Hand-over after the visit to the solar panel line.

They need a six-axis industrial robot arm, standing on the floor, with a gripper that takes framed solar panels from above and sets them down. We will also sell the bare arm from the catalogue to other system integrators: 1,200 a year in all.

**Ratings.** 150 kg on the flange, with its centre of mass 300 mm ahead of the flange. Reach 3.2 m from the first axis to the wrist centre. It must hold that load stretched out for hours. Travel of the bare arm and speed, from foot to flange:
- ±170°, 100°/s
- −65° to +85°, 90°/s
- −180° to +70°, 90°/s
- ±300°, 170°/s
- ±130°, 120°/s
- ±360°, 190°/s

The tool face is ISO 9409-1-160-11-M12.

**The panel.** 17 kg, flat on top and 970 mm wide. Its frame is 1,824 mm over the end rails and 64 mm deep with the panel. It must not drop if either air or vacuum fails.

**The site.** A 250 mm concrete slab. We may use a circle of 1.6 m on the floor, and 2,200 kg in all, panel included. The hall is dusty and gets hosed, so motors, plugs, gears and electronics on the arm must be IP67. Our controls group supplies a separate cabinet with 400 V motor power and 24 V. Air at 6 bar, vacuum and a field bus arrive at the robot's foot. Switching off must not lose the joint positions, and a fitter must be able to free any one joint by hand.

This is premium equipment: price counts, but standing time counts more.

**Our means.** Machining, welding, sheet metal, gear cutting and hardening (no flank grinding), painting and assembly in house. Outside we have foundries for iron and light alloys, forges, extruders, plastic and rubber moulders, spring coilers (no shot-peening), circuit board assemblers, and the usual drive and bearing catalogues.

# The design

**What the stretched arm weighs on each joint**

The load's centre lies 500 mm from the wrist centre: 200 to the flange and 300 beyond. Axes 4 and 5 then hold 150 × 9.81 × 0.5 = 736 N m, plus a little for the wrist itself. At axis 3 the payload's lever is 2.1 m, so it asks 3.1 kN m; with the forearm I estimate 5.1 kN m. At axis 2 the payload alone asks 5.0 kN m and everything together about 13.1 kN m. These are holding loads that last for hours, so they must stay within the motors' continuous torque.

**Where the 3.2 metres come from**

Axis 2 stands 320 mm ahead of axis 1. The lower arm is 1,280 mm long. Axis 4 runs 200 mm above axis 3, with the wrist centre 1,592.5 mm ahead. Axis 2 stops at +85°, so the reach is 320 + 1,280 × sin 85° + √(200² + 1,592.5²) = 3,200 mm.

A parallel linkage could keep motor 3 down at the shoulder. Axis 3 must swing 250°, though, and a parallelogram passes its dead centre within 180°. Motor and reducer 3 therefore sit at the elbow.

**Taking weight off axis 2**

Without help, axis 2 would ask its motor for 13,100 / (267 × 0.86) = 57 N m without a break. That is nearly twice what the large motor gives. A gas cylinder would be light but needs its pressure watched. I choose four nested steel springs in a pivoting shell, which pull on an ear behind the shoulder.

Together they have about 49 N/mm. They pull 17 kN with the arm upright and 30 kN at +85°, where the lever is 234 mm. That gives 7.0 kN m and leaves the drive 6.1, which is close to the most it sees at any angle. Our coiler doesn't shot-peen, so I make the springs long and soft (880 mm free) and hold their stress to about 680 N/mm². The price is a heavier balancer.

**Motors and ratios**

Three motor sizes serve all six axes. Rated torque is motor torque × ratio × efficiency.

| Axis | Motor | Ratio | Rated torque | Motor at full speed |
|---|---|---|---|---|
| 1 | 30 N m | 198 | 5,100 N m | 3,300 rpm |
| 2 | 30 N m | 267 | 6,890 N m | 4,010 rpm |
| 3 | 30 N m | 259 | 6,690 N m | 3,890 rpm |
| 4 | 11 N m | 123 | 1,250 N m | 3,490 rpm |
| 5 | 11 N m | 162 | 1,640 N m | 3,230 rpm |
| 6 | 6 N m | 117 | 600 N m | 3,700 rpm |

The motors run to 4,200 rpm. While it lifts, axis 2 asks about 27 N m of its 30. The large motor has an air gap 104 across and 126 long, so 30 N m needs only 14 kPa of shear there, and it does without a fan.

Axes 1, 2, 3 and 6 use bought cycloidal reducers, whose main bearings also carry the joint. The one in axis 1 has a 116 mm bore, and the liner in it leaves 106 for cables.

**A wrist with its motors inside**

Motors 5 and 6 could sit behind the elbow and drive through nested shafts. That would relieve axis 3 by only about 0.3 kN m, and the shafts would fill the tube that the cables need. Both motors stay in the wrist.

Axes 4 and 5 each have three spur stages, built from the same wheels and shafts; only the motor pinions differ. Axis 4 keeps a hollow centre this way, and the gears of axis 5 fit flat in one cheek. The last stage takes 2,620 / 0.108 = 24 kN at peak on module 4 teeth 38 mm wide, so the gears are case-hardened 16MnCr5. Four 10 mm hardened dowels on a 78 mm circle pass the torque on, at 17 kN or 214 N/mm² each.

We can't grind flanks. The meshes therefore get 0.15 to 0.24 mm of backlash, which leaves room for hardening distortion.

**Castings that carry the arm**

Base, turning frame, cradle, lower arm, arm housing, tube, extender and tilt housing are ductile iron, sand-cast, the hollow ones with cores. At 1,200 a year patterns pay, and hollow sections leave a cable way. Cast walls get draft, and joint faces get 4 mm of stock. The wrist housing is the largest casting at the arm's far end, so it is aluminium A356 to save weight there. The four light covers are gravity die-cast in the same alloy.

The arm tube is weakest just behind its front bearing, where it is 104 mm outside and 76 inside. By my mass estimates the moment there is 3.8 kN m, over 79 cm³: 48 N/mm² at rest. Peaks in motion and fatigue are still to be worked out.

**Standing on concrete**

The stretched arm tips the base with about 15 kN m. Of eight fixings on the feet's 800 mm circle, the worst would see 2 × 15 / (8 × 0.4) = 9.4 kN in the slab. A flame-cut S235 plate, 1,440 across and 50 thick, spreads this to fourteen M16 anchors on 1,340 mm, with at most 3.2 kN on one at rest. They go 160 mm into the slab. What they and the 250 mm slab bear in an emergency stop must be calculated before release.

**Holding the panel twice**

Suction alone drops the panel when vacuum fails, and air clamps alone drop it when air fails. The gripper has both. Eight 80 mm cups, 70 mm across inside their lips, give about 1.8 kN at 0.6 bar below atmosphere. Four swing clamps pull 280 N each under the frame, against four side stops. The panel weighs 167 N.

The frame is built from sawn 45 mm aluminium profiles, which need no welding jig. A bought rotary feed-through lets axis 6 turn ±360° without winding up the hoses.

**Cables through moving joints**

The harness lies in half a turn under the sump of axis 1, rises through the hollow reducer, loops past axes 2 and 3, and twists along the arm tube. Rubber-lined clamps hold the ends of the loops. The gripper's hoses and cables are a bundle of their own. It too passes through the base and the lower arm, but runs outside the upper arm.

A measuring board reads the six motor resolvers and keeps their turn counts on a battery. A second board has six sunk buttons, each of which frees one brake from the 24 V supply. Both hang on a gasketed cover on the frame.

**Sheet, rubber and turned parts**

Sheet covers and brackets are laser-cut, so they need no tools of their own. Gaskets are die-cut NBR, and the dampers are moulded NBR. Pivots, hubs and liners are turned from 42CrMo4.

**Building and servicing it**

Assembly runs upward: plate and base, reducer 1 and frame, reducer 2 and lower arm, arm housing, tube and extender. The wrist is built aside and bolted on. Each motor goes in with its own joint; harness and clamps follow.

The balancer is closed in a press and hung in its cradle. Four threads in its lid take jacking screws, which hold the piston until the eye is pinned and again when the unit is changed. Covers, oil, calibration and gripper come last. Each joint has a pair of reamed holes for a zero gauge.

**Check against the brief**

- Reach: met, 3,200 mm at +85°.
- 150 kg held for hours: met by calculation on every axis, tightest on axis 2. Reducer life and motor temperature are to be tested. Fatigue of the unpeened springs and hobbed gears still needs its sums.
- Speeds: within the motors' speed, with 5% to spare on axis 2. Lifting the stretched full load at 90°/s takes about 11 kW from a 5.5 kW motor for a second or so, and axis 3 about 9. The motor's torque curve must allow this, or a larger motor is needed; to be tested.
- Travel: met for the bare arm. Stops on axes 1, 2, 3 and 5 lie 1 to 2.5° beyond it. That those of axes 2, 3 and 5 stop the full load at full speed isn't shown; no release before it is. Harness life, and how far the outer hoses let the wrist turn, are to be tested.
- Tool face: met, eleven M12 threads on 160 mm.
- Panel size: met only at nominal size. The stops' lips clear the end rails by 0.5 mm; the buyer must name the frame's tolerance, and the lips move out if it is larger.
- Setting down: open. The clamps reach 47 mm below the frame as they open, and the buyer must confirm that the supports leave that room.
- Supplies: met, the sockets for power, signals, air and vacuum sit at the base's rear.
- Panel held if air or vacuum fails: met at rest; to be tested in motion. A burst clamp hose opens that clamp.
- Floor circle: met, 1,440 mm.
- Mass: met at an estimated 1,980 kg; to be weighed.
- IP67 for motors, plugs, gears and electronics: to be tested. The cable ways between them drain and are not sealed.
- Positions kept and brakes freed singly: provided; to be tested.
- Cost: not costed.
- Standing time: service intervals and repair times aren't worked out yet.

Two weak spots stay open. Hobbed flanks leave about 7 arcmin of play at axes 4 and 5, or 1 mm at the load's centre. Nothing measures position on the output side, so the control can't see that play. We must ask the buyers whether it suits them; if not, we must find an outside firm that grinds the gears to less backlash.

**Axis 1 can overrun its stop**

The soft stop pin of axis 1 absorbs 3.7 kJ as it bends and is then renewed. Fully loaded, stretched and at full speed the arm carries 6 to 7 kJ, so the brakes must take the rest. If they fail, the arm swings on past its stop and can hit someone. A safe stop for axis 1 is therefore missed.

A pin that takes up 7 kJ in the same bend of 45° must give at 8.9 kN m, where the soft one gives at 4.7. On its lever of 81 mm it then meets the base's lug with 110 kN. At 296 mm from axis 1 that brakes the arm with 33 kN m, about three times the drive's peak. Pin, socket, lug, the reducers' main bearings and the arm's castings have to be worked out for this. No arm may be released until a stronger pin, with all that bears its force, has stopped it at full load, reach and speed, without help from motor or brake. The model still has the soft pin.

design.py (build123d, millimetres) builds the pieces and their assembly, and ends with product, the parts list, where each made piece names the folder of its shop programs. Its other words: bodies: what moves as one, the first standing still; joins: how the copies of a body hold; joints: a tree, each at 0 in the pose drawn; loops: pins that close a linkage; couples: gears, screws, belts and cables; springs: their two ends; order: each copy with the way it comes from, and how far; show: about six seconds of the product at work; stands: false if it is held, hung or bolted down; mounted: what a wall, door or bench holds; yearly: how many are made in a year; spec: the ratings, loads, sizes and flows of such a product; drives: what moves each axis; tools: tool points with their payload; harnesses: wires and cables with their ends, holds and runs, cut to length. Part 1 of 5:

FILE: design.py
"""Six-axis industrial robot, 150 kg at 3.2 m, on its floor plate, with dress pack and solar panel gripper."""

import math
from contextlib import contextmanager, nullcontext
from functools import cache
from typing import NamedTuple

from build123d import *


# ---------------------------------------------------------------- Axes
PLATE_T = 50
SHOULDER_X, SHOULDER_Z = 320, 780
ARM_LENGTH = 1280
ELBOW_RISE = 200
FOREARM = 1592.5
FLANGE_X = 200
POSE = {1: -55.5, 2: -44, 3: 41, 4: 0, 5: 85.5, 6: 0}
RANGE = {1: (-170, 170), 2: (-65, 85), 3: (-180, 70), 4: (-300, 300), 5: (-130, 130), 6: (-360, 360)}
SPEED = {1: 100, 2: 90, 3: 90, 4: 170, 5: 120, 6: 190}

# ---------------------------------------------------------------- Shop standards
STOCK = 4  # left on a casting wherever it is machined
DRAFT = math.tan(math.radians(2))  # on cast bosses and walls, which look upright
PLAY = 0.06  # off a spigot or shaft that slips into its bore
GRIP = 0.04  # on a shaft that is pressed in
SHRINK = 0.06  # on a ground seat that carries torque or keeps oil in
K5 = 0.01  # on a journal under a ball or roller bearing
DOWEL_OVER = 0.012  # on a dowel, which is m6 in a reamed hole
SEAT_GRIP, SMALL_SEAT_GRIP = 0.03, 0.01  # off a bearing's seat
LEAD_IN = 0.8
EDGE_BREAK = 0.5  # on cut edges that a hand meets
SLOT_PLAY, SLOT_TRAVEL = 0.05, 1  # of a dowel in its slot: across it, and each way along it
PITCH = {3: 0.5, 4: 0.7, 5: 0.8, 6: 1, 8: 1.25, 10: 1.5, 12: 1.75, 16: 2, 20: 2.5, 24: 3}
TAP_DRILL = {3: 2.5, 4: 3.3, 5: 4.2, 6: 5, 8: 6.8, 10: 8.5, 12: 10.2, 16: 14, 20: 17.5, 24: 21}
CLEAR = {3: 3.4, 4: 4.5, 5: 5.5, 6: 6.6, 8: 9, 10: 11, 12: 13.5, 16: 17.5, 20: 22, 24: 30}
DRILL_POINT = 140
GAUGE_D, GAUGE_DEPTH = 6, 7


# ---------------------------------------------------------------- Sketch and feature helpers
def polar(r, angle, centre=(0, 0)):
    return (centre[0] + r * math.cos(math.radians(angle)), centre[1] + r * math.sin(math.radians(angle)))


def circle_of(count, d, start=0, centre=(0, 0)):
    return [polar(d / 2, start + 360 * k / count, centre) for k in range(count)]


def grid(us, vs):
    return [(u, v) for u in us for v in vs]


def spot(axis, u, v, w):
    """The point at w along an axis; (u, v) are (y, z) across X, (x, z) across Y and (x, y) across Z."""
    return Vector({"X": (w, u, v), "Y": (u, w, v), "Z": (u, v, w)}[axis])


def corners(points):
    """An outline from a polygon (u, v, corner radius), counter-clockwise. An outline is a belt round circles (u, v, r); r < 0 is a hollow."""
    circles = []
    for before, (u, v, r), after in zip([points[-1], *points], points, [*points[1:], points[0]]):
        a, b = Vector(before[0] - u, before[1] - v).normalized(), Vector(after[0] - u, after[1] - v).normalized()
        centre = Vector(u, v) + (a + b).normalized() * r / math.sin(math.acos(a.dot(b)) / 2)
        circles.append((centre.X, centre.Y, r if b.cross(a).Z > 0 else -r))
    return circles


def oblong(u0, u1, v0, v1, r):
    return [(u0 + r, v0 + r, r), (u1 - r, v0 + r, r), (u1 - r, v1 - r, r), (u0 + r, v1 - r, r)]


def wraps(outline, inset=0):
    """For each circle of an outline: centre, radius, and the angles of the outward normal where the belt runs on and off."""
    if len(outline) == 1:
        return [(outline[0][:2], outline[0][2] - inset, 0, 360)]
    normals = [math.degrees(math.atan2(b[1] - a[1], b[0] - a[0]) - math.acos((a[2] - b[2]) / math.dist(a[:2], b[:2])))
               for a, b in zip(outline, [*outline[1:], outline[0]])]
    return [((u, v), r - inset, on, on + ((off - on) % 360 if r > 0 else -((on - off) % 360)))
            for (u, v, r), on, off in zip(outline, [normals[-1], *normals], normals)]


def outline_face(outline, axis="Z", at=0, inset=0):
    arcs, edges = wraps(outline, inset), []
    if len(arcs) == 1:
        return Face(Wire.make_circle(arcs[0][1], Plane(spot(axis, *arcs[0][0], at), spot(axis, 1, 0, 0), spot(axis, 0, 0, 1))))
    for (centre, r, on, off), after in zip(arcs, [*arcs[1:], arcs[0]]):
        ends = [spot(axis, *polar(r, a, centre), at) for a in (on, (on + off) / 2, off)]
        edges += [Edge.make_three_point_arc(*ends), Edge.make_line(ends[2], spot(axis, *polar(after[1], after[2], after[0]), at))]
    return Face(Wire(edges))


def prism(outline, axis, start, end, inset=0):
    return Solid.extrude(outline_face(outline, axis, start, inset), spot(axis, 0, 0, end - start))


def rounded_line(points, place):
    """Edges through points (a, b) or (a, b, corner radius); place(a, b) gives each its spot."""
    spots = [place(*p[:2]) for p in points]
    edges, last = [], spots[0]
    for before, here, after, point in zip(spots, spots[1:], spots[2:], points[1:]):
        if len(point) == 2 or not point[2]:
            edges.append(Edge.make_line(last, here))
            last = here
            continue
        a, b = (before - here).normalized(), (after - here).normalized()
        half = math.acos(a.dot(b)) / 2
        on, off = (here + way * point[2] / math.tan(half) for way in (a, b))
        edges += [Edge.make_line(last, on), Edge.make_three_point_arc(on, here + (a + b).normalized() * point[2] * (1 / math.sin(half) - 1), off)]
        last = off
    return [*edges, Edge.make_line(last, spots[-1])]


def swept(outline, axis, flank):
    """A cast form: the flank (inset, place along the axis, corner radius) swept round an outline, and closed at both ends."""
    arcs = wraps(outline)
    faces = [outline_face(outline, axis, p[1], p[0]) for p in (flank[0], flank[-1])]
    for (centre, r, on, off), after in zip(arcs, [*arcs[1:], arcs[0]]):
        def side(angle):
            return rounded_line(flank, lambda inset, w: spot(axis, *polar(r - inset, angle, centre), w))
        about = Axis(spot(axis, *centre, 0), spot(axis, 1, 0, 0).cross(spot(axis, 0, 1, 0)))
        faces += [Face.revolve(edge, abs(off - on), about) for edge in side(min(on, off))]
        if len(arcs) > 1:
            run = spot(axis, *polar(after[1], after[2], after[0]), 0) - spot(axis, *polar(r, off, centre), 0)
            faces += [Face.extrude(edge, run) for edge in side(off)]
    return Solid(Shell(faces))


def boss(outline, axis, root, tip, edge=3, draft=DRAFT):
    """A drafted boss whose outline holds at its tip."""
    return swept(outline, axis, [(-draft * abs(tip - root), root), (0, tip, edge), (edge + 0.5, tip)])  # its root has no blend


def two_way(outline, axis, low, parting, high, edge=5, draft=DRAFT):
    """A form whose outline holds at the parting, drafted to both ends."""
    a, b = draft * (parting - low), draft * (high - parting)
    return swept(outline, axis, [(a + edge + 0.5, low), (a, low, edge), (0, parting), (b, high, edge), (b + edge + 0.5, high)])


def revolved(profile, axis="Z", centre=(0, 0)):
    """The closed profile (radius, place along the axis, corner radius) turned about the axis; its first corner is sharp."""
    face = Face(Wire(rounded_line([*profile, profile[0]], lambda r, w: spot(axis, *polar(r, 0, centre), w))))
    return Solid.revolve(face, 360, Axis(spot(axis, *centre, 0), spot(axis, 0, 0, 1)))


def lofted(axis, rows, inset=0):
    """A smooth form through rows (place along the axis, u0, u1, v0, v1, corner radius)."""
    return Solid.make_loft([outline_face(oblong(*row[1:]), axis, row[0], inset).outer_wire() for row in rows])


def rod(d, axis, start, end, centre=(0, 0)):
    return prism([(*centre, d / 2)], axis, start, end)


def block(x0, x1, y0, y1, z0, z1):
    return Solid.make_box(x1 - x0, y1 - y0, z1 - z0, Plane((x0, y0, z0)))


def stepped(outside, inside=(), edge=0.5):
    """The profile of a turned piece from its steps (diameter, from, to), with every outer corner chamfered."""
    points = [(d / 2, z) for d, *span in outside for z in span]
    points += [(d / 2, z) for d, *span in inside or [(0, outside[0][1], outside[-1][2])] for z in span][::-1]
    profile = []
    for before, here, after in zip([points[-1], *points], points, [*points[1:], points[0]]):
        a, b = Vector(before) - Vector(here), Vector(after) - Vector(here)
        if edge and here[0] and b.cross(a).Z > 0 and min(a.length, b.length) > 1.5 * edge:
            profile += [(here[0] + way.X * edge / way.length, here[1] + way.Y * edge / way.length) for way in (a, b)]
        else:
            profile.append(here)
    return profile


class Cut(NamedTuple):
    """A machined feature. The tool comes along the axis from top to floor, at each place of at.
    face, bore, spigot, groove, drill, spotface, ream and tap are round, d across; flat and pocket have an outline in at.
    rim and mouth break the edge of an outline at 45 degrees, round a piece and round an opening.
    rough: the diameter as cast of a face's hole or a bore, or the diameter that is cleared round a spigot or a groove's inner flank."""
    kind: str
    axis: str
    at: list
    d: float
    top: float
    floor: float
    rough: float = 0
    lead_in: float = 0

    @property
    def way(self):
        return 1 if self.floor > self.top else -1

    @property
    def drilled_to(self):
        return self.floor + self.way * (2 * PITCH[self.d] if self.kind == "tap" else 1.5 if self.kind == "ream" else 0)

    @property
    def drill(self):
        return TAP_DRILL[self.d] if self.kind == "tap" else round(self.d - 0.2, 1) if self.kind == "ream" else self.d

    def solids(self):
        r, top, lead = self.d / 2, self.top, self.lead_in
        if self.kind in ("flat", "pocket"):
            return [prism(self.at, self.axis, top, self.floor)]
        if self.kind == "mouth":
            return [swept(self.at, self.axis, [(-abs(self.floor - top), top), (abs(self.floor - top), 2 * self.floor - top)])]
        if self.kind == "rim":
            size = abs(self.floor - top)
            return [prism(self.at, self.axis, top, 2 * self.floor - top, -3 * size) - swept(self.at, self.axis, [(size, top), (-size, 2 * self.floor - top)])]
        if self.kind in ("spigot", "groove"):
            profile = [(r - lead, top), *[(r, top + self.way * lead)] * bool(lead), (r, self.floor), (self.rough / 2, self.floor), (self.rough / 2, top)]
        else:
            profile = [(0, top), (r + lead, top), *[(r, top + self.way * lead)] * bool(lead), (r, self.floor)]
            if self.kind in ("tap", "ream"):
                profile += [(self.drill / 2, self.floor), (self.drill / 2, self.drilled_to)]
            point = self.drill / 2 / math.tan(math.radians(DRILL_POINT / 2)) if self.kind in ("drill", "tap") else 0
            profile.append((0, self.drilled_to + self.way * point))
        return [revolved(profile, self.axis, centre) for centre in self.at]


CENTRE = [(0, 0)]


def machine(cuts):
    """Takes the machined features off the piece that is being built, one after the other."""
    for cut in cuts.values():
        add(cut.solids(), mode=Mode.SUBTRACT)


def edge_break(kind, axis, outline, face, way):
    return Cut(kind, axis, outline, 10, face, face + way * EDGE_BREAK)


def dowel_slot(axis, at, d, face, floor, centre=(0, 0)):
    """A pilot or a first dowel centres the joint. The slot points at that centre, so that its dowel sets nothing but the angle"""
    angle = math.degrees(math.atan2(at[1] - centre[1], at[0] - centre[0]))
    return Cut("pocket", axis, [(*polar(side * SLOT_TRAVEL, angle, at), (d + SLOT_PLAY) / 2) for side in (-1, 1)], d - 2, face, floor)


def gauge_seat(joint, axis, at, top):
    """Each joint has a reamed hole on either side. The two pins of a calibration gauge enter them only at the joint's zero"""
    return {f"gauge seat of axis {joint}": Cut("ream", axis, [at], GAUGE_D, top, top - math.copysign(GAUGE_DEPTH, top))}


class Teeth(NamedTuple):
    """Involute spur teeth, 20 degrees, from start to end along Z, with a tooth on +X. shift and thinned are in modules."""
    module: float
    count: int
    start: float
    end: float
    shift: float = 0
    thinned: float = 0.05

    @property
    def radius(self):
        return self.module * self.count / 2

    @property
    def tip_d(self):
        return self.module * (self.count + 2 + 2 * self.shift)

    @property
    def root_d(self):
        return self.tip_d - 4.5 * self.module

    @property
    def backlash(self):
        return self.thinned * self.module

    def gaps(self):
        def involute(r):
            angle = math.acos(min(base / r, 1))
            return math.tan(angle) - angle

        def half(r):
            return math.degrees(thickness / (2 * self.radius) + involute(self.radius) - involute(r))

        def at(r, angle):
            return Vector(*polar(r, angle), self.start)

        base, root, tip = self.radius * math.cos(math.radians(20)), self.root_d / 2, self.tip_d / 2 + 0.1 * self.module
        foot, step, edges = max(base, root), 360 / self.count, []
        thickness = self.module * (math.pi / 2 + 2 * self.shift * math.tan(math.radians(20))) - self.backlash
        arcs = 3 if self.count < 30 else 1
        radii = [foot + (tip - foot) * k / (2 * arcs) for k in range(2 * arcs + 1)]
        for middle in (k * step for k in range(self.count)):
            for side in (-1, 1):
                edges += [Edge.make_three_point_arc(*(at(r, middle + side * half(r)) for r in radii[k:k + 3])) for k in range(0, 2 * arcs, 2)]
                if foot > root:
                    edges.append(Edge.make_line(*(at(r, middle + side * half(r)) for r in (root, foot))))
            edges.append(Edge.make_line(at(tip, middle - half(tip)), at(tip, middle + half(tip))))
            edges.append(Edge.make_line(at(root, middle + half(root)), at(root, middle + step - half(root))))
        rim = Wire.make_circle(tip + 1, Plane.XY.offset(self.start))
        return Solid.extrude(Face(rim, [Wire.combine(edges)[0]]), (0, 0, self.end - self.start))


class Fold(NamedTuple):
    """A strip of sheet along X: straight legs with bends between them, whose radius is so many thicknesses."""
    t: float
    legs: tuple
    angles: tuple = ()
    thicknesses: float = 1

    @property
    def radius(self):
        return self.thicknesses * self.t

    @property
    def k(self):
        return 0.38 if self.thicknesses <= 1 else 0.43

    def allowance(self, bend):
        return math.radians(abs(self.angles[bend])) * (self.radius + self.k * self.t)

    def x(self, leg, along=0):
        """Where a place on a leg lies in the flat."""
        return sum(self.legs[:leg]) + sum(map(self.allowance, range(leg))) + along

    @property
    def length(self):
        return self.x(len(self.angles), self.legs[-1])

    def hinge(self, bend):
        return self.radius + self.t if self.angles[bend] > 0 else -self.radius

    def place(self, leg):
        at = Location()
        for k in range(leg):
            at *= Pos(self.legs[k], 0, self.hinge(k)) * Rot(0, -self.angles[k], 0) * Pos(0, 0, -self.hinge(k))
        return at

    def folded(self, flat):
        solids = []
        for k, leg in enumerate(self.legs):
            for face in (flat & Pos(self.x(k, leg / 2), 0) * Face.make_rect(leg, 5000)).faces():
                solids.append(self.place(k) * Pos(-self.x(k), 0) * Solid.extrude(face, (0, 0, self.t)))
        for k, angle in enumerate(self.angles):
            box = (flat & Pos(self.x(k, self.legs[k] + 0.5), 0) * Face.make_rect(0.5, 5000)).bounding_box()
            side = Face(Wire.make_polygon([(self.legs[k], y, z) for y, z in ((box.min.Y, 0), (box.max.Y, 0), (box.max.Y, self.t), (box.min.Y, self.t))]))
            solids.append(self.place(k) * Solid.revolve(side, abs(angle), Axis((self.legs[k], 0, self.hinge(k)), (0, -angle, 0))))
        return solids


def pierce(points, d):
    add([outline_face([(*point, d / 2)]) for point in points], mode=Mode.SUBTRACT)


def along_outline(outline, inset, count, start=0.5):
    """Evenly spaced places round an outline."""
    wire = outline_face(outline, inset=inset).outer_wire()
    centre, r, on, off = wraps(outline, inset)[0]
    first = wire.param_at_point(polar(r, (on + off) / 2, centre))
    return [(round(p.X, 1), round(p.Y, 1)) for p in (wire @ ((first + (k + start) / count) % 1) for k in range(count))]


# ---------------------------------------------------------------- Standard parts
CAP_HEAD = {3: (5.5, 2.5), 4: (7, 3), 5: (8.5, 4), 6: (10, 5), 8: (13, 6), 10: (16, 8), 12: (18, 10), 16: (24, 14), 20: (30, 17)}  # ISO 4762: head, key
BEARINGS = {  # bore, outside, width, inner ring's outside
    "NJ204": (20, 47, 14, 29.7), "NJ205": (25, 52, 15, 34.7), "6008": (40, 68, 15, 49.2), "BS2208": (40, 80, 28, 52), "71920": (100, 140, 20, 114), "71928": (140, 190, 24, 158)}
SEALS = {"50x68x8": (50, 68, 8), "100x120x8": (100, 120, 8), "115x140x12": (115, 140, 12), "170x200x12": (170, 200, 12)}  # DIN 3760
KEY_W, KEY_H, KEY_L, KEY_SUNK, KEY_HUB = 8, 7, 16, 4, 3.3  # DIN 6885
PLUG_M, PLUG_L, PLUG_HEAD_D = 12, 12, 17
SQUEEZE = 0.2  # of O-rings and gaskets
O_RING, GASKET_T = 3, 2
GROOVE_W, GROOVE_DEPTH, GASKET_FITTED = 4, (1 - SQUEEZE) * O_RING, (1 - SQUEEZE) * GASKET_T
THIN_RING, THIN_GROOVE_W, THIN_GROOVE_DEPTH = 2, 2.7, 1.5
CLINCH_HOLE, CLINCH_SHANK, CLINCH_BODY = 8.7, 0.9, (11, 4)  # self-clinching nut M6


def seat_of(bearing):
    outside = BEARINGS[bearing][1]
    return outside - (SEAT_GRIP if outside > 60 else SMALL_SEAT_GRIP)


def make_cap_screw(size, length):
    head, key = CAP_HEAD[size]
    with BuildPart() as part:
        add(revolved(stepped([(size, -length, 0), (head, 0, size)], edge=0.05 * size)))
        with BuildSketch(Plane.XY.offset(size)):
            RegularPolygon(key / 2, 6, major_radius=False)
        extrude(amount=-0.55 * size, mode=Mode.SUBTRACT)
    return part.part


def make_hex_bolt(size, length):
    with BuildPart() as part:
        with BuildSketch():
            RegularPolygon(0.75 * size, 6, major_radius=False)
        extrude(amount=0.625 * size)
        add(rod(size, "Z", -length, 0))
    return part.part


def make_stud(size, length):
    with BuildPart() as part:
        add(revolved(stepped([(size, -length, 0)])))
    return part.part


def make_ring(bore, outside, width):
    with BuildPart() as part:
        add(revolved(stepped([(outside, 0, width)], [(bore, 0, width)], 0)))
    return part.part


def make_inner_ring(name):
    bore, _, width, shoulder = BEARINGS[name]
    return make_ring(bore, shoulder, width)


def make_outer_ring(name):
    _, outside, width, shoulder = BEARINGS[name]
    return make_ring(shoulder + PLAY, outside, width)


def make_lip_seal(bore, outside, width):
    with BuildPart() as part:
        add(make_ring(bore, outside, width))
        add(Pos(0, 0, width / 3) * make_ring(bore + 4, outside - 4, width), mode=Mode.SUBTRACT)
    return part.part


def make_o_ring(bore, cord):
    with BuildPart() as part:
        Torus((bore + cord) / 2, cord / 2)
    return part.part


def face_groove(ring_bore):
    return make_ring(ring_bore + O_RING - GROOVE_W, ring_bore + O_RING + GROOVE_W, GROOVE_DEPTH)


def thin_groove(ring_bore, axis, face, way):
    return Cut("groove", axis, CENTRE, ring_bore + THIN_RING - THIN_GROOVE_W, face, face + way * THIN_GROOVE_DEPTH, ring_bore + THIN_RING + THIN_GROOVE_W)


def make_clinch_nut():
    body, height = CLINCH_BODY
    with BuildPart() as part:
        add(revolved(stepped([(CLINCH_HOLE, -CLINCH_SHANK, 0), (body, 0, height)], [(6, -CLINCH_SHANK, height)], 0)))
    return part.part


def make_dowel(d, length):
    with BuildPart() as part:
        add(revolved(stepped([(d + DOWEL_OVER, 0, length)])))
    return part.part


def key_outline(z):
    return [(0, z + side * (KEY_L - KEY_W) / 2, KEY_W / 2) for side in (-1, 1)]


def make_key():
    with BuildPart() as part:
        add(prism(key_outline(0), "X", 0, KEY_H))
    return part.part


def make_oil_plug():
    with BuildPart() as part:
        add(revolved(stepped([(PLUG_M, -PLUG_L, 0), (PLUG_HEAD_D, 0, 3)])))
        with BuildSketch(Plane.XY.offset(3)):
            RegularPolygon(3, 6, major_radius=False)
        extrude(amount=-7, mode=Mode.SUBTRACT)
    return part.part


def oil_ports(axis, at, outside, seat, inside):
    way, wall = 1 if inside > seat else -1, abs(inside - seat)
    return {"oil plug seats": Cut("spotface", axis, at, PLUG_HEAD_D + 3, outside, seat),
            "oil ports": Cut("drill", axis, at, 8, seat, inside),
            "oil plug threads": Cut("tap", axis, at, PLUG_M, seat, seat + way * ((wall if wall < 1.5 * PLUG_L else PLUG_L) + 3))}


# ---------------------------------------------------------------- Servo motors, bought: flange face on z = 0, body above it
SPIGOT_H, SHAFT_OUT, SHANK_L, SHANK_FLAT, SOCKET_H = 4, 12, 32, 2, 8
CIRCUITS = {"motor": 0, "brake": -1, "resolver": 1}


class Motor(NamedTuple):
    name: str
    kilowatts: float
    torque: float  # N m without a break, standing still included
    side: float
    length: float
    flange_t: float
    spigot: float
    bolt_circle: float
    screw: int
    shank: float
    grams: int
    socket: tuple
    socket_way: tuple
    socket_pitch: float
    socket_sizes: tuple
    stator_d: float  # the laminations: outside, air gap and length
    rotor_d: float
    stack: float

    @property
    def corner_d(self):
        return self.bolt_circle + 2.5 * self.screw

    @property
    def shaft_d(self):
        return self.shank + 14

    def holes(self, centre=(0, 0)):
        return circle_of(4, self.bolt_circle, 45, centre)

    def socket_at(self, circuit):
        """Phases, brake and resolver each have a socket of their own"""
        return Vector(self.socket) + Vector(0, CIRCUITS[circuit] * self.socket_pitch, 0)

    def bay(self, part):
        """Diameter, start and end of the room of stator, brake or resolver"""
        if part == "stator":
            start = round(0.36 * self.length - self.stack / 2)
            return self.stator_d, start, start + self.stack
        d, start, end = {"brake": (0.7, 0.66, 0.8), "resolver": (0.45, 0.86, 0.94)}[part]
        return round(d * self.side), round(start * self.length), round(end * self.length)


# The large motor holds the arm's weight for hours without a fan: its 30 N m ask 14 kPa of its air gap.
LARGE_MOTOR = Motor("Large motor", 5.5, 30, 174, 240, 18, 130, 200, 10, 20, 27000, (87, 0, 210), (1, 0, 0), 34, (23, 12, 12), 160, 104, 126)
MIDDLE_MOTOR = Motor("Middle motor", 3, 11, 130, 190, 14, 95, 145, 8, 16, 11000, (35, 0, 190), (0, 0, 1), 28, (23, 12, 14), 104, 65, 91)
SMALL_MOTOR = Motor("Small motor", 1.8, 6, 100, 190, 12, 80, 115, 8, 12, 6500, (50, 0, 100), (1, 0, 0), 9, (9, 6, 8), 80, 50, 91)


def make_motor_housing(m):
    half, cap = m.side / 2, round(0.76 * m.length)
    with BuildPart() as part:
        with BuildSketch():
            Rectangle(m.side, m.side)
            Circle(m.corner_d / 2, mode=Mode.INTERSECT)
            pierce(m.holes(), CLEAR[m.screw])
        extrude(amount=m.length)
        chamfer(part.faces().sort_by(Axis.Z)[-1].outer_wire().edges(), 3)
        with BuildSketch(Plane.XY.offset(m.flange_t)):
            with Locations(*circle_of(4, m.bolt_circle + 4 * m.screw, 45)):
                RectangleRounded(5 * m.screw, 5 * m.screw, m.screw)
        extrude(amount=m.length, mode=Mode.SUBTRACT)
        with BuildSketch(Plane.XY.offset(m.flange_t)):
            with PolarLocations(half, 4):
                with Locations((0, -0.17 * m.side), (0, 0.17 * m.side)):
                    Rectangle(8, 0.06 * m.side)
        extrude(amount=cap - m.flange_t, mode=Mode.SUBTRACT)
        add(rod(m.spigot - PLAY, "Z", -SPIGOT_H, 0))
        add([Solid.make_cylinder(d / 2, SOCKET_H, Plane(m.socket_at(circuit), z_dir=m.socket_way)) for circuit, d in zip(CIRCUITS, m.socket_sizes)])
        add(face_groove(m.spigot + 6), mode=Mode.SUBTRACT)
        add(rod(m.shaft_d + PLAY, "Z", -SPIGOT_H, m.bay("resolver")[2] + 1), mode=Mode.SUBTRACT)
        for d, start, end in map(m.bay, ("stator", "brake", "resolver")):
            add(rod(d, "Z", start, end), mode=Mode.SUBTRACT)
    return part.part


def make_motor_insert(m, name):
    d, start, end = m.bay(name)
    with BuildPart() as part:
        add(revolved(stepped([(d, start, end)], [((m.rotor_d if name == "stator" else m.shaft_d) + 1, start, end)], 0)))
    return part.part


def make_rotor(m):
    _, start, end = m.bay("stator")
    top = SHANK_L - SHAFT_OUT + 1
    with BuildPart() as part:
        add(revolved(stepped([(m.shaft_d, -SHAFT_OUT, start + 0.1), (m.rotor_d, start + 0.1, end - 0.1), (m.shaft_d, end - 0.1, m.bay("resolver")[2])], edge=0)))
        add(rod(m.shank, "Z", -SHAFT_OUT, top) - block(m.shank / 2 - SHANK_FLAT, m.shank, -m.shank, m.shank, 0, top), mode=Mode.SUBTRACT)
    return part.part


def motor_seat(name, m, axis, centre, face, inside, faced=True, thread_depth=None):
    """Face, pilot bore and threads for a motor; the pilot is cored and the rest of the wall lies toward inside."""
    way = 1 if inside > face else -1
    rough = m.spigot - 2 * STOCK
    return {**({name + " face": Cut("face", axis, [centre], m.corner_d + 3, face - way * (STOCK + 1), face, rough)} if faced else {}),
            name + " pilot": Cut("bore", axis, [centre], m.spigot, face, face + way * (SPIGOT_H + 2), rough, LEAD_IN),
            name + " threads": Cut("tap", axis, m.holes(centre), m.screw, face, face + way * (thread_depth or 2 * m.screw + 4))}


# ---------------------------------------------------------------- Cycloidal reducers, bought: output face on z = 0, the rest above it
CASE_BACK, PILOT_DEPTH, DISC_PLAY = 6, 4, 0.15


class Reducer(NamedTuple):
    """Catalogue sizes."""
    axis: int
    carrier_d: float
    case_d: float
    flange_d: float
    flange: tuple
    length: float
    case_circle: float
    case_screws: int
    case_screw: int
    out_circle: float
    out_angles: tuple
    out_screw: int
    pinion: Teeth
    gear: Teeth
    cranks: int
    pins: int
    bore: float
    grams: int
    off_centre: float = 0
    face_ring: float = 0  # the bore of the O-ring in its output face, inside the screws
    centre_gear: tuple = ()  # of a hollow unit: the teeth that the pinion drives, and those that drive all the cranks
    dowel_angle: float = 0

    @property
    def sun(self):
        return self.centre_gear[1] if self.centre_gear else self.pinion

    @property
    def crank_r(self):
        return self.sun.radius + self.gear.radius

    @property
    def ratio(self):
        first = self.pins * self.gear.count / self.sun.count
        return first * self.centre_gear[0].count / self.pinion.count if self.centre_gear else first + 1

    @property
    def dowel(self):
        """One dowel of this size, twice as long, is pressed into the case and one into the output, to clock them."""
        return self.case_screw - 2

    @property
    def dowel_proud(self):
        return self.dowel / 2 + 1

    @property
    def dowel_sunk(self):
        return 2 * self.dowel - self.dowel_proud

    @property
    def race_d(self):
        return self.carrier_d + 2 * round((self.case_d - self.carrier_d) / 3.2)

    @property
    def pin_circle_r(self):
        return self.carrier_d / 2 + 2

    @property
    def pin_r(self):
        return round(1.7 * self.pin_circle_r / self.pins, 1)

    @property
    def throw(self):
        return round(0.55 * self.pin_circle_r / self.pins, 1)

    @property
    def cam_d(self):
        return min(round(0.75 * self.crank_r), 70)

    @property
    def seal_w(self):
        return round(self.length / 14)

    @property
    def bearing_w(self):
        return round(self.length / 5)

    @property
    def discs(self):
        """Where the two discs begin, meet and end."""
        start, end = CASE_BACK + self.seal_w + self.bearing_w, self.length - self.bearing_w
        return start, (start + end) / 2, end

    @property
    def case_ring(self):
        """The bore of the O-ring round its case, and where that lies."""
        return self.case_d - 5, self.flange[1] + 5

    @property
    def thread_depth(self):
        return 2 * self.out_screw + 2

    def case_holes(self, centre=(0, 0)):
        return circle_of(self.case_screws, self.case_circle, 180 / self.case_screws, centre)

    def out_holes(self, centre=(0, 0), turn=0, way=1):
        return [polar(self.out_circle / 2, turn + way * a, centre) for a in self.out_angles]

    def case_dowel(self, centre=(0, 0)):
        return [polar(self.case_circle / 2, 0, centre)]

    def out_dowel(self, centre=(0, 0), turn=0, way=1):
        return [polar(self.out_circle / 2, turn + way * self.dowel_angle, centre)]

    def dowel_slot(self, axis, at, face, way, centre=(0, 0)):
        return dowel_slot(axis, *at, self.dowel, face, face + way * (self.dowel_proud + 1), centre)


def in_threes(step):
    return tuple(middle + k * step for middle in range(30, 360, 60) for k in (-1, 0, 1))


SLEW_TEETH, MAIN_TEETH, ROLL_TEETH = Teeth(2, 17, -168, -150), Teeth(1.25, 17, -174, -150), Teeth(1, 17, -77, -62)
REDUCER_1 = Reducer(1, 398, 440, 486, (45, 75), 135, 464, 24, 12, 348, (48, 60, 72, *range(144, 217, 12), *range(264, 313, 12)), 16,
                    SLEW_TEETH, Teeth(2, 40, 20, 32), 3, 46, 116, 92000, 176, centre_gear=(Teeth(2, 159, 2, 18), Teeth(2, 87, 18, 32)), dowel_angle=96)
CENTRE_HUB = 140
REDUCER_2 = Reducer(2, 290, 338, 384, (45, 75), 135, 362, 32, 12, 250, in_threes(14), 16, MAIN_TEETH, Teeth(1.25, 73, 3, 23), 3, 62, 34, 83000, face_ring=217)
REDUCER_3 = Reducer(3, 240, 280, 325, (36, 60), 122, 303, 24, 12, 204, in_threes(14), 12, MAIN_TEETH, Teeth(1.25, 61, 3, 23), 3, 72, 34, 55000, face_ring=182)
REDUCER_6 = Reducer(6, 134, 154, 186, (26, 40), 62, 170, 16, 8, 118, tuple(range(15, 360, 30)), 8, ROLL_TEETH, Teeth(1, 41, 2, 14), 2, 48, 22, 8500)


def make_reducer_case(r):
    start, _, end = r.discs
    with BuildPart() as part:
        add(revolved(stepped([(r.case_d - PLAY, CASE_BACK, r.flange[0]), (r.flange_d, *r.flange), (r.case_d - PLAY, r.flange[1], r.length)],
                             [(r.race_d, CASE_BACK, start), (2 * r.pin_circle_r, start, end), (r.race_d, end, r.length)], 0)))
        with BuildSketch(Plane.XY.offset(start)):
            with PolarLocations(r.pin_circle_r, r.pins):
                Circle(r.pin_r)
        extrude(amount=end - start)
        add([rod(CLEAR[r.case_screw], "Z", *r.flange, hole) for hole in r.case_holes()], mode=Mode.SUBTRACT)
        add(rod(r.dowel, "Z", r.flange[1] - r.dowel_sunk, r.flange[1], *r.case_dowel()), mode=Mode.SUBTRACT)
        add(Pos(0, 0, r.case_ring[1] - GROOVE_W / 2) * make_ring(r.case_d - 2 * GROOVE_DEPTH, r.case_d, GROOVE_W), mode=Mode.SUBTRACT)
    return part.part


def make_reducer_carrier(r):
    start, _, end = r.discs
    cranks = circle_of(r.cranks, 2 * r.crank_r)
    with BuildPart() as part:
        add([rod(r.carrier_d - PLAY, "Z", 0, start), rod(r.carrier_d - PLAY, "Z", end, r.length)])
        add([rod(r.cam_d - 2 * r.throw - 2, "Z", start, end, post) for post in circle_of(r.cranks, 2 * r.crank_r, 180 / r.cranks)])
        add([rod(r.bore, "Z", 0, r.length), *[rod(0.7 * r.cam_d + PLAY, "Z", 0, r.length, crank) for crank in cranks]], mode=Mode.SUBTRACT)
        for centre, d in [*[(crank, r.gear.tip_d + 3) for crank in cranks], ((0, 0), r.sun.tip_d + 3)]:
            add(rod(d, "Z", 0, r.gear.end + 3, centre), mode=Mode.SUBTRACT)
        if r.centre_gear:
            wheel = r.centre_gear[0]
            add([rod(wheel.tip_d + 3, "Z", 0, wheel.end + 3), rod(r.pinion.tip_d + 2, "Z", 0, wheel.end + 3, (r.off_centre, 0)), rod(CENTRE_HUB, "Z", 0, start)], mode=Mode.SUBTRACT)
        add(rod(r.dowel, "Z", 0, r.dowel_sunk, *r.out_dowel()), mode=Mode.SUBTRACT)
        add([rod(r.out_screw, "Z", 0, r.thread_depth, hole) for hole in r.out_holes()], mode=Mode.SUBTRACT)
        if r.face_ring:
            add(face_groove(r.face_ring), mode=Mode.SUBTRACT)
    return part.part


def make_reducer_seal(r):
    return make_lip_seal(r.carrier_d - PLAY, r.race_d, r.seal_w)


def make_reducer_bearing(r):
    return make_ring(r.carrier_d, r.race_d, r.bearing_w)


def make_reducer_crank(r):
    start, middle, end = r.discs
    with BuildPart() as part:
        add(rod(r.gear.tip_d, "Z", r.gear.start, r.gear.end))
        add(r.gear.gaps(), mode=Mode.SUBTRACT)
        add(rod(0.7 * r.cam_d, "Z", r.gear.end, r.length - 1))
        add([rod(r.cam_d - PLAY, "Z", start + 0.1, middle - 0.1, (r.throw, 0)), rod(r.cam_d - PLAY, "Z", middle + 0.1, end - 0.1, (-r.throw, 0))])
    return part.part


def make_centre_gear(r):
    wheel, sun = r.centre_gear
    shoulder, end = sun.end + 2.9, r.discs[0] - 1
    with BuildPart() as part:
        add(revolved(stepped([(CENTRE_HUB, 0.1, wheel.start), (wheel.tip_d, wheel.start, wheel.end), (sun.tip_d, sun.start, sun.end), (CENTRE_HUB + 12, sun.end, shoulder),
                              (CENTRE_HUB - PLAY, shoulder, end)], [(r.bore + 2, 0.1, end)], 0)))
        for teeth in r.centre_gear:
            add(teeth.gaps(), mode=Mode.SUBTRACT)
    return part.part


def make_reducer_disc(r):
    def rim(t):
        path = Vector(*polar(r.pin_circle_r, t)) - Vector(*polar(r.throw, r.pins * t))
        normal = Vector(*polar(r.pin_circle_r, t)) - Vector(*polar(r.throw * r.pins, r.pins * t))
        return path - normal.normalized() * (r.pin_r + DISC_PLAY)

    start, middle, _ = r.discs
    lobe = 360 / (r.pins - 1)
    arcs = [Edge.make_three_point_arc(*(rim(lobe * (k + f)) for f in part)) for k in range(r.pins - 1) for part in ((-0.14, 0, 0.14), (0.14, 0.3, 0.5), (0.5, 0.7, 0.86))]
    with BuildPart() as part:
        with BuildSketch(Plane.XY.offset(0.5)):
            add(Face(Wire(arcs)))
            pierce(circle_of(2 * r.cranks, 2 * r.crank_r), r.cam_d)
            pierce(CENTRE, r.bore + 2 * r.throw + 2)
        extrude(amount=middle - start - 1)
    return part.part


# ---------------------------------------------------------------- Pinions, and the spur gears that axes 4 and 5 share
# Along their shafts the gearboxes are measured from the wrist's middle plane.
FORK, MOTOR_FACE, MAIN_BEARING, GEAR_FLOOR, GEAR_HUB, HUB_END, GEAR_WEB = 102, 104, 112, 130, 132, 137, 150
SUNK_FLOOR, MAIN_BOSS_R = 122, 79  # under the last stage, whose wheel reaches over the boss of the main bearing
COVER_JOINT, COVER_SEATS, COVER_ROOF, COVER_TOP = 165, 178, 187, 209
COVER_DOWEL_DEPTH = 11  # of the hole and the slot in a cover's rim
GEARBOX_WALL, COVER_SCREW_INSET, END_PLAY = 25, 13, 0.3
# From the output inward the meshes are hobbed with 0.24, 0.2 and 0.15 of backlash, which is 0.33, 0.27 and 0.21 of radial room.
# That takes up 0.1% of growth in the quench, the wheels' run-out, and a wrist 20 K colder than at assembly. About 7 arcmin of play are left at the joint.
# Ground flanks would need a third of it, but the shop has no gear grinder
COARSE, FINE = 0.03, 0.05
ROLL_4_TEETH, TILT_TEETH = Teeth(1.5, 21, -59, -40, 0.3, FINE), Teeth(1.5, 16, -59, -40, 0.3, FINE)
FIRST_WHEEL_TEETH, FIRST_SHAFT_TEETH = Teeth(1.5, 108, 144, 162, -0.3, FINE), Teeth(2, 17, 162, 185, 0, FINE)
SECOND_WHEEL_TEETH, SECOND_SHAFT_TEETH = Teeth(2, 98, 164, 184, 0, FINE), Teeth(4, 13, SUNK_FLOOR + 2, 164, 0.4, COARSE)
OUTPUT_TEETH = Teeth(4, 54, SUNK_FLOOR + 2, 162, -0.4, COARSE)
FIRST_SEAT, SECOND_SEAT, HUB_D, LINER_D = 25, 32, 100, 50
HUB_FIT = HUB_D + K5
FIRST_KEY, SECOND_KEY = 152, 175
SHAFT_BEARINGS = "NJ205", "NJ204"  # of the second shaft and the first
HUB_SCREWS, HUB_DOWELS, HUB_DOWEL_D = circle_of(8, 78, 22.5), circle_of(4, 78), 10  # the hardened dowels alone bear the peak torque
DOWEL_SLIP = 0.04  # all four share that torque, so none can lie in a slot: the gear's holes are ground this much larger, and slip over them
# An O-ring seals each bolted hub face: outside the screws on both sides of the tilt housing, and inside them on the arm tube. Their holes are blind
HUB_RING, TUBE_RING = 92, 56


def pinion_profile(m, teeth):
    return stepped([(teeth.tip_d, teeth.start, -SHAFT_OUT), (m.shank + GRIP / 2, -SHAFT_OUT, SHANK_L - SHAFT_OUT)])


def pinion_neck(teeth):
    """The hob's run-out: diameter, from, to."""
    return math.floor(teeth.root_d), teeth.end, -SHAFT_OUT - 6


def pinion_cuts(m):
    return {"drive flat": Cut("pocket", "X", oblong(-16, 16, 0, 28, 6), 10, m.shank / 2 + 1, m.shank / 2 - SHANK_FLAT)}


# Pinion 1 meshes on one side only, so a bearing stands close behind its teeth
STEADY_SEAT, STEADY_SHOULDER = -134, -118
STEADY_JOURNAL, SHANK_1 = BEARINGS["6008"][0] + K5, LARGE_MOTOR.shank + GRIP / 2
PINION_1 = stepped([(SLEW_TEETH.tip_d, SLEW_TEETH.start, STEADY_SEAT), (STEADY_JOURNAL, STEADY_SEAT, STEADY_SHOULDER), (46, STEADY_SHOULDER, -SHAFT_OUT), (SHANK_1, -SHAFT_OUT, SHANK_L - SHAFT_OUT)])
PINION_1_NECK = (*pinion_neck(SLEW_TEETH)[:2], STEADY_SEAT)


def make_pinion(m, teeth, profile=None, run_out=None):
    neck, start, end = run_out or pinion_neck(teeth)
    with BuildPart() as part:
        add(revolved(profile or pinion_profile(m, teeth)))
        add(Pos(0, 0, start) * make_ring(neck, teeth.tip_d + 2, end - start), mode=Mode.SUBTRACT)
        add(teeth.gaps(), mode=Mode.SUBTRACT)
        machine(pinion_cuts(m))
    return part.part


def make_pinion_1():
    return make_pinion(LARGE_MOTOR, SLEW_TEETH, PINION_1, PINION_1_NECK)


def make_main_pinion():
    return make_pinion(LARGE_MOTOR, MAIN_TEETH)


def make_pinion_4():
    return make_pinion(MIDDLE_MOTOR, ROLL_4_TEETH)


def make_pinion_5():
    return make_pinion(MIDDLE_MOTOR, TILT_TEETH)


def make_pinion_6():
    return make_pinion(SMALL_MOTOR, ROLL_TEETH)


FIRST_SHAFT = stepped([(20 + K5, 116, GEAR_FLOOR), (FIRST_SEAT + SHRINK, GEAR_FLOOR, 162), (FIRST_SHAFT_TEETH.tip_d, 162, 185), (26, 185, COVER_ROOF), (20 + K5, COVER_ROOF, 201)])
SECOND_SHAFT = stepped([(25 + K5, SUNK_FLOOR - 15, SUNK_FLOOR), (31, SUNK_FLOOR, SECOND_SHAFT_TEETH.start), (SECOND_SHAFT_TEETH.tip_d, SECOND_SHAFT_TEETH.start, SECOND_SHAFT_TEETH.end),
                        (SECOND_SEAT + SHRINK, SECOND_SHAFT_TEETH.end, COVER_ROOF), (25 + K5, COVER_ROOF, 202)])
FIRST_SHAFT_CUTS = {"keyway": Cut("pocket", "X", key_outline(FIRST_KEY), 6, FIRST_SEAT / 2 + 1, FIRST_SEAT / 2 - KEY_SUNK)}
SECOND_SHAFT_CUTS = {"keyway": Cut("pocket", "X", key_outline(SECOND_KEY), 6, SECOND_SEAT / 2 + 1, SECOND_SEAT / 2 - KEY_SUNK)}
SHIM, SHIM_UNPEELED = (HUB_D + 0.2, 112, 1), 1.6  # peeled to the measured gap and 0.05 more, which preloads the two main bearings
OUTPUT_GEAR = stepped([(OUTPUT_TEETH.tip_d, OUTPUT_TEETH.start, OUTPUT_TEETH.end)],
                      [(2 * MAIN_BOSS_R + 12, OUTPUT_TEETH.start, GEAR_HUB + SHIM[2]), (HUB_D + PLAY, GEAR_HUB + SHIM[2], HUB_END), (LINER_D, HUB_END, GEAR_WEB), (176, GEAR_WEB, OUTPUT_TEETH.end)])
OUTPUT_GEAR_CUTS = {"screw holes": Cut("drill", "Z", HUB_SCREWS, CLEAR[10], HUB_END, GEAR_WEB + 1), "dowel holes": Cut("ream", "Z", HUB_DOWELS, HUB_DOWEL_D + DOWEL_SLIP, HUB_END, GEAR_WEB + 1),
                    "ring groove": thin_groove(TUBE_RING, "Z", HUB_END, 1)}


def make_first_shaft():
    with BuildPart() as part:
        add(revolved(FIRST_SHAFT))
        add(FIRST_SHAFT_TEETH.gaps(), mode=Mode.SUBTRACT)
        machine(FIRST_SHAFT_CUTS)
    return part.part


def make_second_shaft():
    with BuildPart() as part:
        add(revolved(SECOND_SHAFT))
        add(SECOND_SHAFT_TEETH.gaps(), mode=Mode.SUBTRACT)
        machine(SECOND_SHAFT_CUTS)
    return part.part


def wheel_profile(teeth, bore):
    return stepped([(teeth.tip_d, teeth.start, teeth.end)], [(bore, teeth.start, teeth.end)])


def make_wheel(teeth, bore):
    with BuildPart() as part:
        add(revolved(wheel_profile(teeth, bore)))
        add(teeth.gaps(), mode=Mode.SUBTRACT)
        add(block(0, bore / 2 + KEY_HUB, -KEY_W / 2, KEY_W / 2, teeth.start, teeth.end), mode=Mode.SUBTRACT)
    return part.part


def make_first_wheel():
    return make_wheel(FIRST_WHEEL_TEETH, FIRST_SEAT)


def make_second_wheel():
    return make_wheel(SECOND_WHEEL_TEETH, SECOND_SEAT)


def make_output_gear():
    with BuildPart() as part:
        add(revolved(OUTPUT_GEAR))
        add(OUTPUT_TEETH.gaps(), mode=Mode.SUBTRACT)
        machine(OUTPUT_GEAR_CUTS)
    return part.part


class Gearbox(NamedTuple):
    """Three spur stages whose shafts point along -axis from zero; shafts: output, second, first, motor."""
    axis: str
    zero: float
    shafts: list
    outline: list
    holes: list
    dowels: list
    pinion: Teeth
    plugs: list

    def w(self, depth):
        return self.zero - depth

    @property
    def ratio(self):
        return OUTPUT_TEETH.count / SECOND_SHAFT_TEETH.count * SECOND_WHEEL_TEETH.count / FIRST_SHAFT_TEETH.count * FIRST_WHEEL_TEETH.count / self.pinion.count

    def cut(self, kind, at, d, top, floor, *more):
        return Cut(kind, self.axis, at, d, self.w(top), self.w(floor), *more)

    def chamber(self):
        room = self.form([(GEARBOX_WALL + 7, GEAR_FLOOR), (GEARBOX_WALL + 1, GEAR_FLOOR, 2), (GEARBOX_WALL, COVER_JOINT + STOCK), (GEARBOX_WALL + 2, COVER_TOP)])
        sunk = boss([(*self.shafts[0], 113), (*self.shafts[1], 40)], self.axis, self.w(GEAR_FLOOR + 2), self.w(SUNK_FLOOR), 2)
        return room + (sunk - boss([(*self.shafts[0], MAIN_BOSS_R)], self.axis, self.w(SUNK_FLOOR - 2), self.w(GEAR_FLOOR + 6)))

    def bearing_seats(self, faces, way):
        cuts = {}
        for shaft, name, face in zip(self.shafts[1:], SHAFT_BEARINGS, faces):
            width = BEARINGS[name][2] + END_PLAY * (way > 0)
            cuts[f"seat of {name}"] = self.cut("bore", [shaft], seat_of(name), face, face + way * width, 0, LEAD_IN)
            cuts[f"relief of {name}"] = self.cut("spotface", [shaft], 40, face + way * width, face + way * (width + 1))
        return cuts

    def housing_cuts(self):
        return {"cover face": self.cut("flat", [(u, v, r + 3) for u, v, r in self.outline], 80, COVER_JOINT + STOCK + 1, COVER_JOINT),
                "main bearing seat": self.cut("bore", self.shafts[:1], seat_of("71920"), GEAR_FLOOR, MAIN_BEARING, 110, LEAD_IN),
                "seal bore": self.cut("bore", self.shafts[:1], 120, MAIN_BEARING, FORK - 3, 110),
                **self.bearing_seats((SUNK_FLOOR, GEAR_FLOOR), -1),
                "cover threads": self.cut("tap", self.holes, 8, COVER_JOINT, COVER_JOINT - 15),
                "cover dowels": self.cut("ream", self.dowels, 8, COVER_JOINT, COVER_JOINT - 10)}

    def cover_cuts(self, plugs_at=COVER_TOP):
        return {"counterbores": self.cut("spotface", self.holes, 15, COVER_TOP - 10, COVER_SEATS),
                **oil_ports(self.axis, self.plugs, self.w(plugs_at), self.w(plugs_at - 7), self.w(COVER_ROOF - 1)),
                "joint face": self.cut("flat", [(u, v, r + 1) for u, v, r in self.outline], 80, COVER_JOINT - STOCK - 1, COVER_JOINT),
                "joint edge": edge_break("rim", self.axis, self.outline, self.w(COVER_JOINT), -1),
                **self.bearing_seats((COVER_ROOF, COVER_ROOF), 1),
                "dowel hole": self.cut("ream", self.dowels[:1], 8, COVER_JOINT, COVER_JOINT + COVER_DOWEL_DEPTH),
                "dowel slot": dowel_slot(self.axis, self.dowels[1], 8, self.w(COVER_JOINT), self.w(COVER_JOINT + COVER_DOWEL_DEPTH), self.dowels[0]),
                "screw holes": self.cut("drill", self.holes, CLEAR[8], COVER_JOINT, COVER_SEATS + 1)}

    def form(self, flank):
        return swept(self.outline, self.axis, [(inset, self.w(depth), *r) for inset, depth, *r in flank])

    def cover_room(self):
        return self.form([(GEARBOX_WALL, COVER_JOINT - STOCK), (GEARBOX_WALL + 3, COVER_ROOF, 4), (GEARBOX_WALL + 9, COVER_ROOF)])

    def cover_casting(self, room):
        return self.form([(0, COVER_JOINT - STOCK), (1, COVER_SEATS + 9, 6), (30, 201, 30), (68, COVER_TOP, 25), (80, COVER_TOP)]) - room


def gear_train(output, angles, pinion):
    shafts = [output]
    for angle, (wheel, driver) in zip(angles, ((OUTPUT_TEETH, SECOND_SHAFT_TEETH), (SECOND_WHEEL_TEETH, FIRST_SHAFT_TEETH), (FIRST_WHEEL_TEETH, pinion))):
        shafts.append(polar(wheel.radius + driver.radius, angle, shafts[-1]))
    return shafts


# ---------------------------------------------------------------- Cable brackets, which every link shares
BRACKET, BRACKET_W, BRACKET_HOLES = Fold(3, (28, 26, 45), (90, -90)), 60, [(12, -18), (12, 18)]
POST = Fold(3, (28, 114), (90,))
LEANING_POST = Fold(3, (28, 70, 60), (90, -30))
HOLD_AT = {BRACKET: 20, POST: 30, LEANING_POST: 20}  # the tie slot or the clamp's middle, from the free end
# Both ends of each loop that an axis moves are held in a clamp: two like halves, which two screws draw together until their rubber lining squeezes the bundle.
# A single clamp has its screws beside its bore. A twin has them between its two bores, one for the robot's harness and one for the dress pack.
BLOCK_W, BLOCK_HALF, BLOCK_MOUTH, BLOCK_SCREW, LANE = 30, 21.5, 2, 50, 21
SINGLE_SCREWS, TWIN_SCREWS, CROSS_SCREWS = grid((0,), (-LANE, LANE)), grid((-8, 8), (0,)), grid((-LANE, LANE), (0,))
BLOCK_BORES = {"Base clamp": (31, 24), "Well clamp": (31,), "Shoulder clamp": (28,), "Arm clamp": (28, 24), "Roll clamp": (17,), "Dress clamp": (24,)}


def bracket_holes(centre, angle):
    """The two screws of a bracket that points along angle from their middle."""
    return [polar(y, angle + 90, centre) for _, y in BRACKET_HOLES]


def bracket_flat(fold, nuts=(), hole=CLEAR[6]):
    """Its free leg has holes for the nuts of a clamp, or else a slot for a tie."""
    middle = fold.length - HOLD_AT[fold]
    with BuildSketch() as flat:
        add(outline_face(oblong(0, fold.length, -BRACKET_W / 2, BRACKET_W / 2, 5)))
        pierce(BRACKET_HOLES, hole)
        if nuts:
            pierce([(middle + x, y) for x, y in nuts], CLINCH_HOLE)
        else:
            with Locations((middle, 0)):
                SlotOverall(18, 6, mode=Mode.SUBTRACT)
    return flat.sketch


CLAMP_BRACKET_NUTS, POST_NUTS = [*SINGLE_SCREWS, *TWIN_SCREWS], [*SINGLE_SCREWS, *CROSS_SCREWS]


def make_cable_bracket():
    with BuildPart() as part:
        add(BRACKET.folded(bracket_flat(BRACKET)))
    return part.part


def make_clamp_bracket():
    with BuildPart() as part:
        add(BRACKET.folded(bracket_flat(BRACKET, CLAMP_BRACKET_NUTS)))
    return part.part


def make_arm_bracket():
    with BuildPart() as part:
        add(BRACKET.folded(bracket_flat(BRACKET, TWIN_SCREWS, CLINCH_HOLE)))
    return part.part


def make_cable_post():
    with BuildPart() as part:
        add(POST.folded(bracket_flat(POST, POST_NUTS)))
    return part.part


def make_leaning_post():
    with BuildPart() as part:
        add(LEANING_POST.folded(bracket_flat(LEANING_POST, SINGLE_SCREWS)))
    return part.part


def block_screws(name):
    return TWIN_SCREWS if len(BLOCK_BORES[name]) == 2 else SINGLE_SCREWS


def make_clamp_half(name):
    """Its joint face lies on z = 0, and the bundles run along X. The lining is one with it"""
    bores = BLOCK_BORES[name]
    lanes, length = ((-LANE, LANE), 84) if len(bores) == 2 else ((0,), BRACKET_W)
    half, throat = BLOCK_W / 2, BLOCK_W / 2 - BLOCK_MOUTH
    with BuildPart() as part:
        with BuildSketch():
            RectangleRounded(BLOCK_W, length, 5)
            pierce(block_screws(name), CLEAR[6])
        extrude(amount=BLOCK_HALF)
        for y, r in zip(lanes, (bore / 2 for bore in bores)):
            add(revolved([(0, -half), (r + BLOCK_MOUTH, -half), (r, -throat), (r, throat), (r + BLOCK_MOUTH, half), (0, half)], "X", (y, 0)), mode=Mode.SUBTRACT)
    return part.part

# ---------------------------------------------------------------- Floor plate and base
PLATE_D = 1440
ANCHORS = circle_of(14, 1340, 9)
QUADRANTS = grid((1, -1), (1, -1))
FOOT_X, FOOT_Y, FOOT_T, FOOT_SEAT = 377, 360, 49, 46
FOOT_BOLTS = [polar(400, 90 * k + angle) for k in range(4) for angle in (37.5, 52.5)]
FOOT_BOLT_L = 90  # they end inside the plate, clear of the floor
FOOT_HOLES = [(sx * x, sy * 335) for sx, sy in QUADRANTS for x in (302, 352)]
SLEEVES, SLEEVE_D = [(302, 335), (-302, -335)], 20
BASE_BOTTOM, BASE_TOP, BASE_R = 3, 298, 258
FRAME_SEAT = 335  # the output face of reducer 1
BASE_SEAT = FRAME_SEAT - REDUCER_1.flange[1]
SUMP_FLOOR, SUMP_UNDER, SUMP_R, DRAIN = 188, 172, 232, (0, 193)  # the oil room under reducer 1
STOP_R, STOP_BOSS_TOP = 296, 188
STOP_LUG_TOP = 253
STOP_ANGLES = [7.5 + 15 * k for k in range(-9, 9)]
BOX_REAR, BOX_TOP, BOX_FLOOR = -624, 200, 14
BOX = corners([(-640, -290, 16), (-445, -290, 25), (-392, -200, 20), (-200, -160, 16), (-200, 160, 16), (-392, 200, 20), (-445, 290, 25), (-640, 290, 16)])
LID = corners([(-640, -235, 8), (-595, -288, 8), (-445, -288, 8), (-365, -190, 8), (-365, 190, 8), (-445, 288, 8), (-595, 288, 8), (-640, 235, 8)])
BOX_MOUTH = corners([(-602, -245, 20), (-465, -245, 20), (-405, -150, 20), (-405, 150, 20), (-465, 245, 20), (-602, 245, 20)])
LID_GASKET = corners([(BOX_REAR + 1, -252, 8), (-595, -284, 8), (-448, -284, 8), (-392, -190, 8), (-370, -150, 8), (-370, 150, 8), (-392, 190, 8), (-448, 284, 8), (-595, 284, 8), (BOX_REAR + 1, 252, 8)])
LID_SCREWS = [*grid((-590, -460), (-268, 268)), *grid((-613,), (-160, -55, 55, 160)), *grid((-405,), (-180, 180)), *grid((-385,), (-60, 60))]
PLATE_RIM, PLATE_WINDOW = oblong(-230, 230, 18, 190, 8), oblong(-195, 195, 45, 163, 15)
PLATE_SCREWS = grid((-216, -108, 0, 108, 216), (30, 178))
BASE_BRACKET = (-430, 0)
SOCKETS = {  # y, z, thread
    "Signal socket": (-10, 80, 25, "M23 bulkhead socket for the measuring cable"),
    "Customer socket": (30, 135, 16, "M12 bulkhead socket, 24 V 4 A"), "Bus socket": (65, 135, 16, "M12 bulkhead socket, D-coded"),
    "Air union": (110, 135, 22, "bulkhead push-in union 12 for compressed air"), "Vacuum union": (160, 135, 22, "bulkhead push-in union 12 for vacuum")}
# Two heavy-duty connectors of size 10 B, upright, each with three modules of four 40 A contacts, one module for each motor
POWER_SOCKETS, POWER_FLANGE, POWER_CUTOUT, POWER_SCREWS = [(-70, 104), (-135, 104)], (43, 93), (35, 65), grid((-16, 16), (-41.5, 41.5))
EARTH_SCREW, EARTH_SEAT, PLATE_EARTH, EARTH_WASHER = (-470, -150), BOX_FLOOR - 1, (60, 70), (6.4, 11, 1.6)  # both seats are masked, and stay bare

FLOOR_PLATE_CUTS = {
    "anchor holes": Cut("drill", "Z", ANCHORS, CLEAR[16], 0, -PLATE_T - 1),
    "foot threads": Cut("tap", "Z", FOOT_BOLTS, 24, 0, -PLATE_T - 6),
    "sleeve holes": Cut("ream", "Z", SLEEVES, SLEEVE_D, 0, -PLATE_T - 2),
}
GUIDE_SLEEVE = stepped([(SLEEVE_D + GRIP, -20, 0), (SLEEVE_D + 4 - PLAY, 0, 16)], [(12, -20, 16)], 1)


def floor_plate_flat():
    with BuildSketch() as flat:
        Circle(PLATE_D / 2)
    return flat.sketch


def make_floor_plate():
    with BuildPart() as part:
        extrude(floor_plate_flat(), -PLATE_T)
        chamfer(part.edges().filter_by(GeomType.CIRCLE), EDGE_BREAK)
        machine(FLOOR_PLATE_CUTS)
    return part.part


def make_guide_sleeve():
    with BuildPart() as part:
        add(revolved(GUIDE_SLEEVE))
    return part.part


def in_quadrant(points, sx, sy):
    return corners([(sx * x, sy * y, r) for x, y, r in points][::sx * sy])


FOOT = [(FOOT_X, 205, 14), (FOOT_X, FOOT_Y, 14), (200, FOOT_Y, 14), (90, 215, 14), (215, 90, 14)]
FOOT_SCOOP = [(420, 225, 20), (420, 420, 20), (222, 420, 20), (190, 190, 70)]
FOOT_SOLE = [(372, 210, 10), (372, 355, 10), (210, 355, 10), (210, 280, 10), (280, 210, 10)]


@cache
def base_skin():
    with BuildPart() as part:
        add([swept(in_quadrant(FOOT, *q), "Z", [(0, BASE_BOTTOM), (7, 200)]) for q in QUADRANTS])
        add(revolved([(0, 0), (540, 0), (540, FOOT_T + 2), (425, FOOT_T + 2, 30), (345, 135, 40), (240, 190), (0, 190)]), mode=Mode.INTERSECT)
        add(revolved([(0, BASE_BOTTOM), (342, BASE_BOTTOM), (338, 85, 14), (BASE_R + 4, 175, 25), (BASE_R, BASE_TOP), (0, BASE_TOP)]))
        add([boss(in_quadrant(FOOT_SCOOP, *q), "Z", 210, FOOT_T, 8, 0.08) for q in QUADRANTS], mode=Mode.SUBTRACT)
        add([boss(in_quadrant(FOOT_SOLE, *q), "Z", 10, -STOCK, 2) for q in QUADRANTS])
        add([Rot(0, 0, a) * lofted("Z", [(45, 240, 337, -20, 20, 9), (STOP_BOSS_TOP, 240, 295, -14, 14, 6)]) for a in STOP_ANGLES])
        add(swept(BOX, "Z", [(0, BASE_BOTTOM), (5, BOX_TOP + STOCK)]))
        add(boss(oblong(-STOP_R - 26, -240, -20, 20, 8), "Z", 190, STOP_LUG_TOP, draft=0.02))
    return part.part


def base_rear_core():
    return block(BOX_REAR - 60, BOX_REAR - STOCK, -300, 300, BASE_BOTTOM, BOX_TOP + 20)


@cache
def base_room():
    # The oil room of reducer 1, the hollow under it, the connector box and the tunnel between them
    with BuildPart() as part:
        add(revolved([(0, -50), (326, -50), (330, BASE_BOTTOM), (327, 80, 10), (250, 170, 25), (246, 207, 10), (216, 226), (216, BASE_SEAT + STOCK),
                      (241, BASE_SEAT + STOCK), (241, BASE_TOP), (238, BASE_TOP + 50), (0, BASE_TOP + 50)]))
        add([prism(in_quadrant(FOOT_SCOOP, *q), "Z", -60, 160, -21) for q in QUADRANTS], mode=Mode.SUBTRACT)
        add(two_way(corners([(-612, -279, 14), (-451, -279, 14), (-399, -189, 30), (-180, -143, 14), (-180, 143, 14), (-399, 189, 30), (-451, 279, 14), (-612, 279, 14)]),
                    "Z", BOX_FLOOR, 100, BOX_TOP - 13))
        add(boss(BOX_MOUTH, "Z", 150, BOX_TOP + 50))
        add(prism(PLATE_WINDOW, "X", BOX_REAR - 20, -590))
        add(revolved([(62, SUMP_UNDER), (SUMP_R, SUMP_UNDER, 16), (SUMP_R + 1, 226), (216, 226), (216, SUMP_FLOOR, 4), (62, SUMP_FLOOR)]), mode=Mode.SUBTRACT)
        add(prism(oblong(DRAIN[0] - 15, DRAIN[0] + 15, DRAIN[1] - 15, 230, 12), "Y", -262, -218), mode=Mode.SUBTRACT)
    return part.part
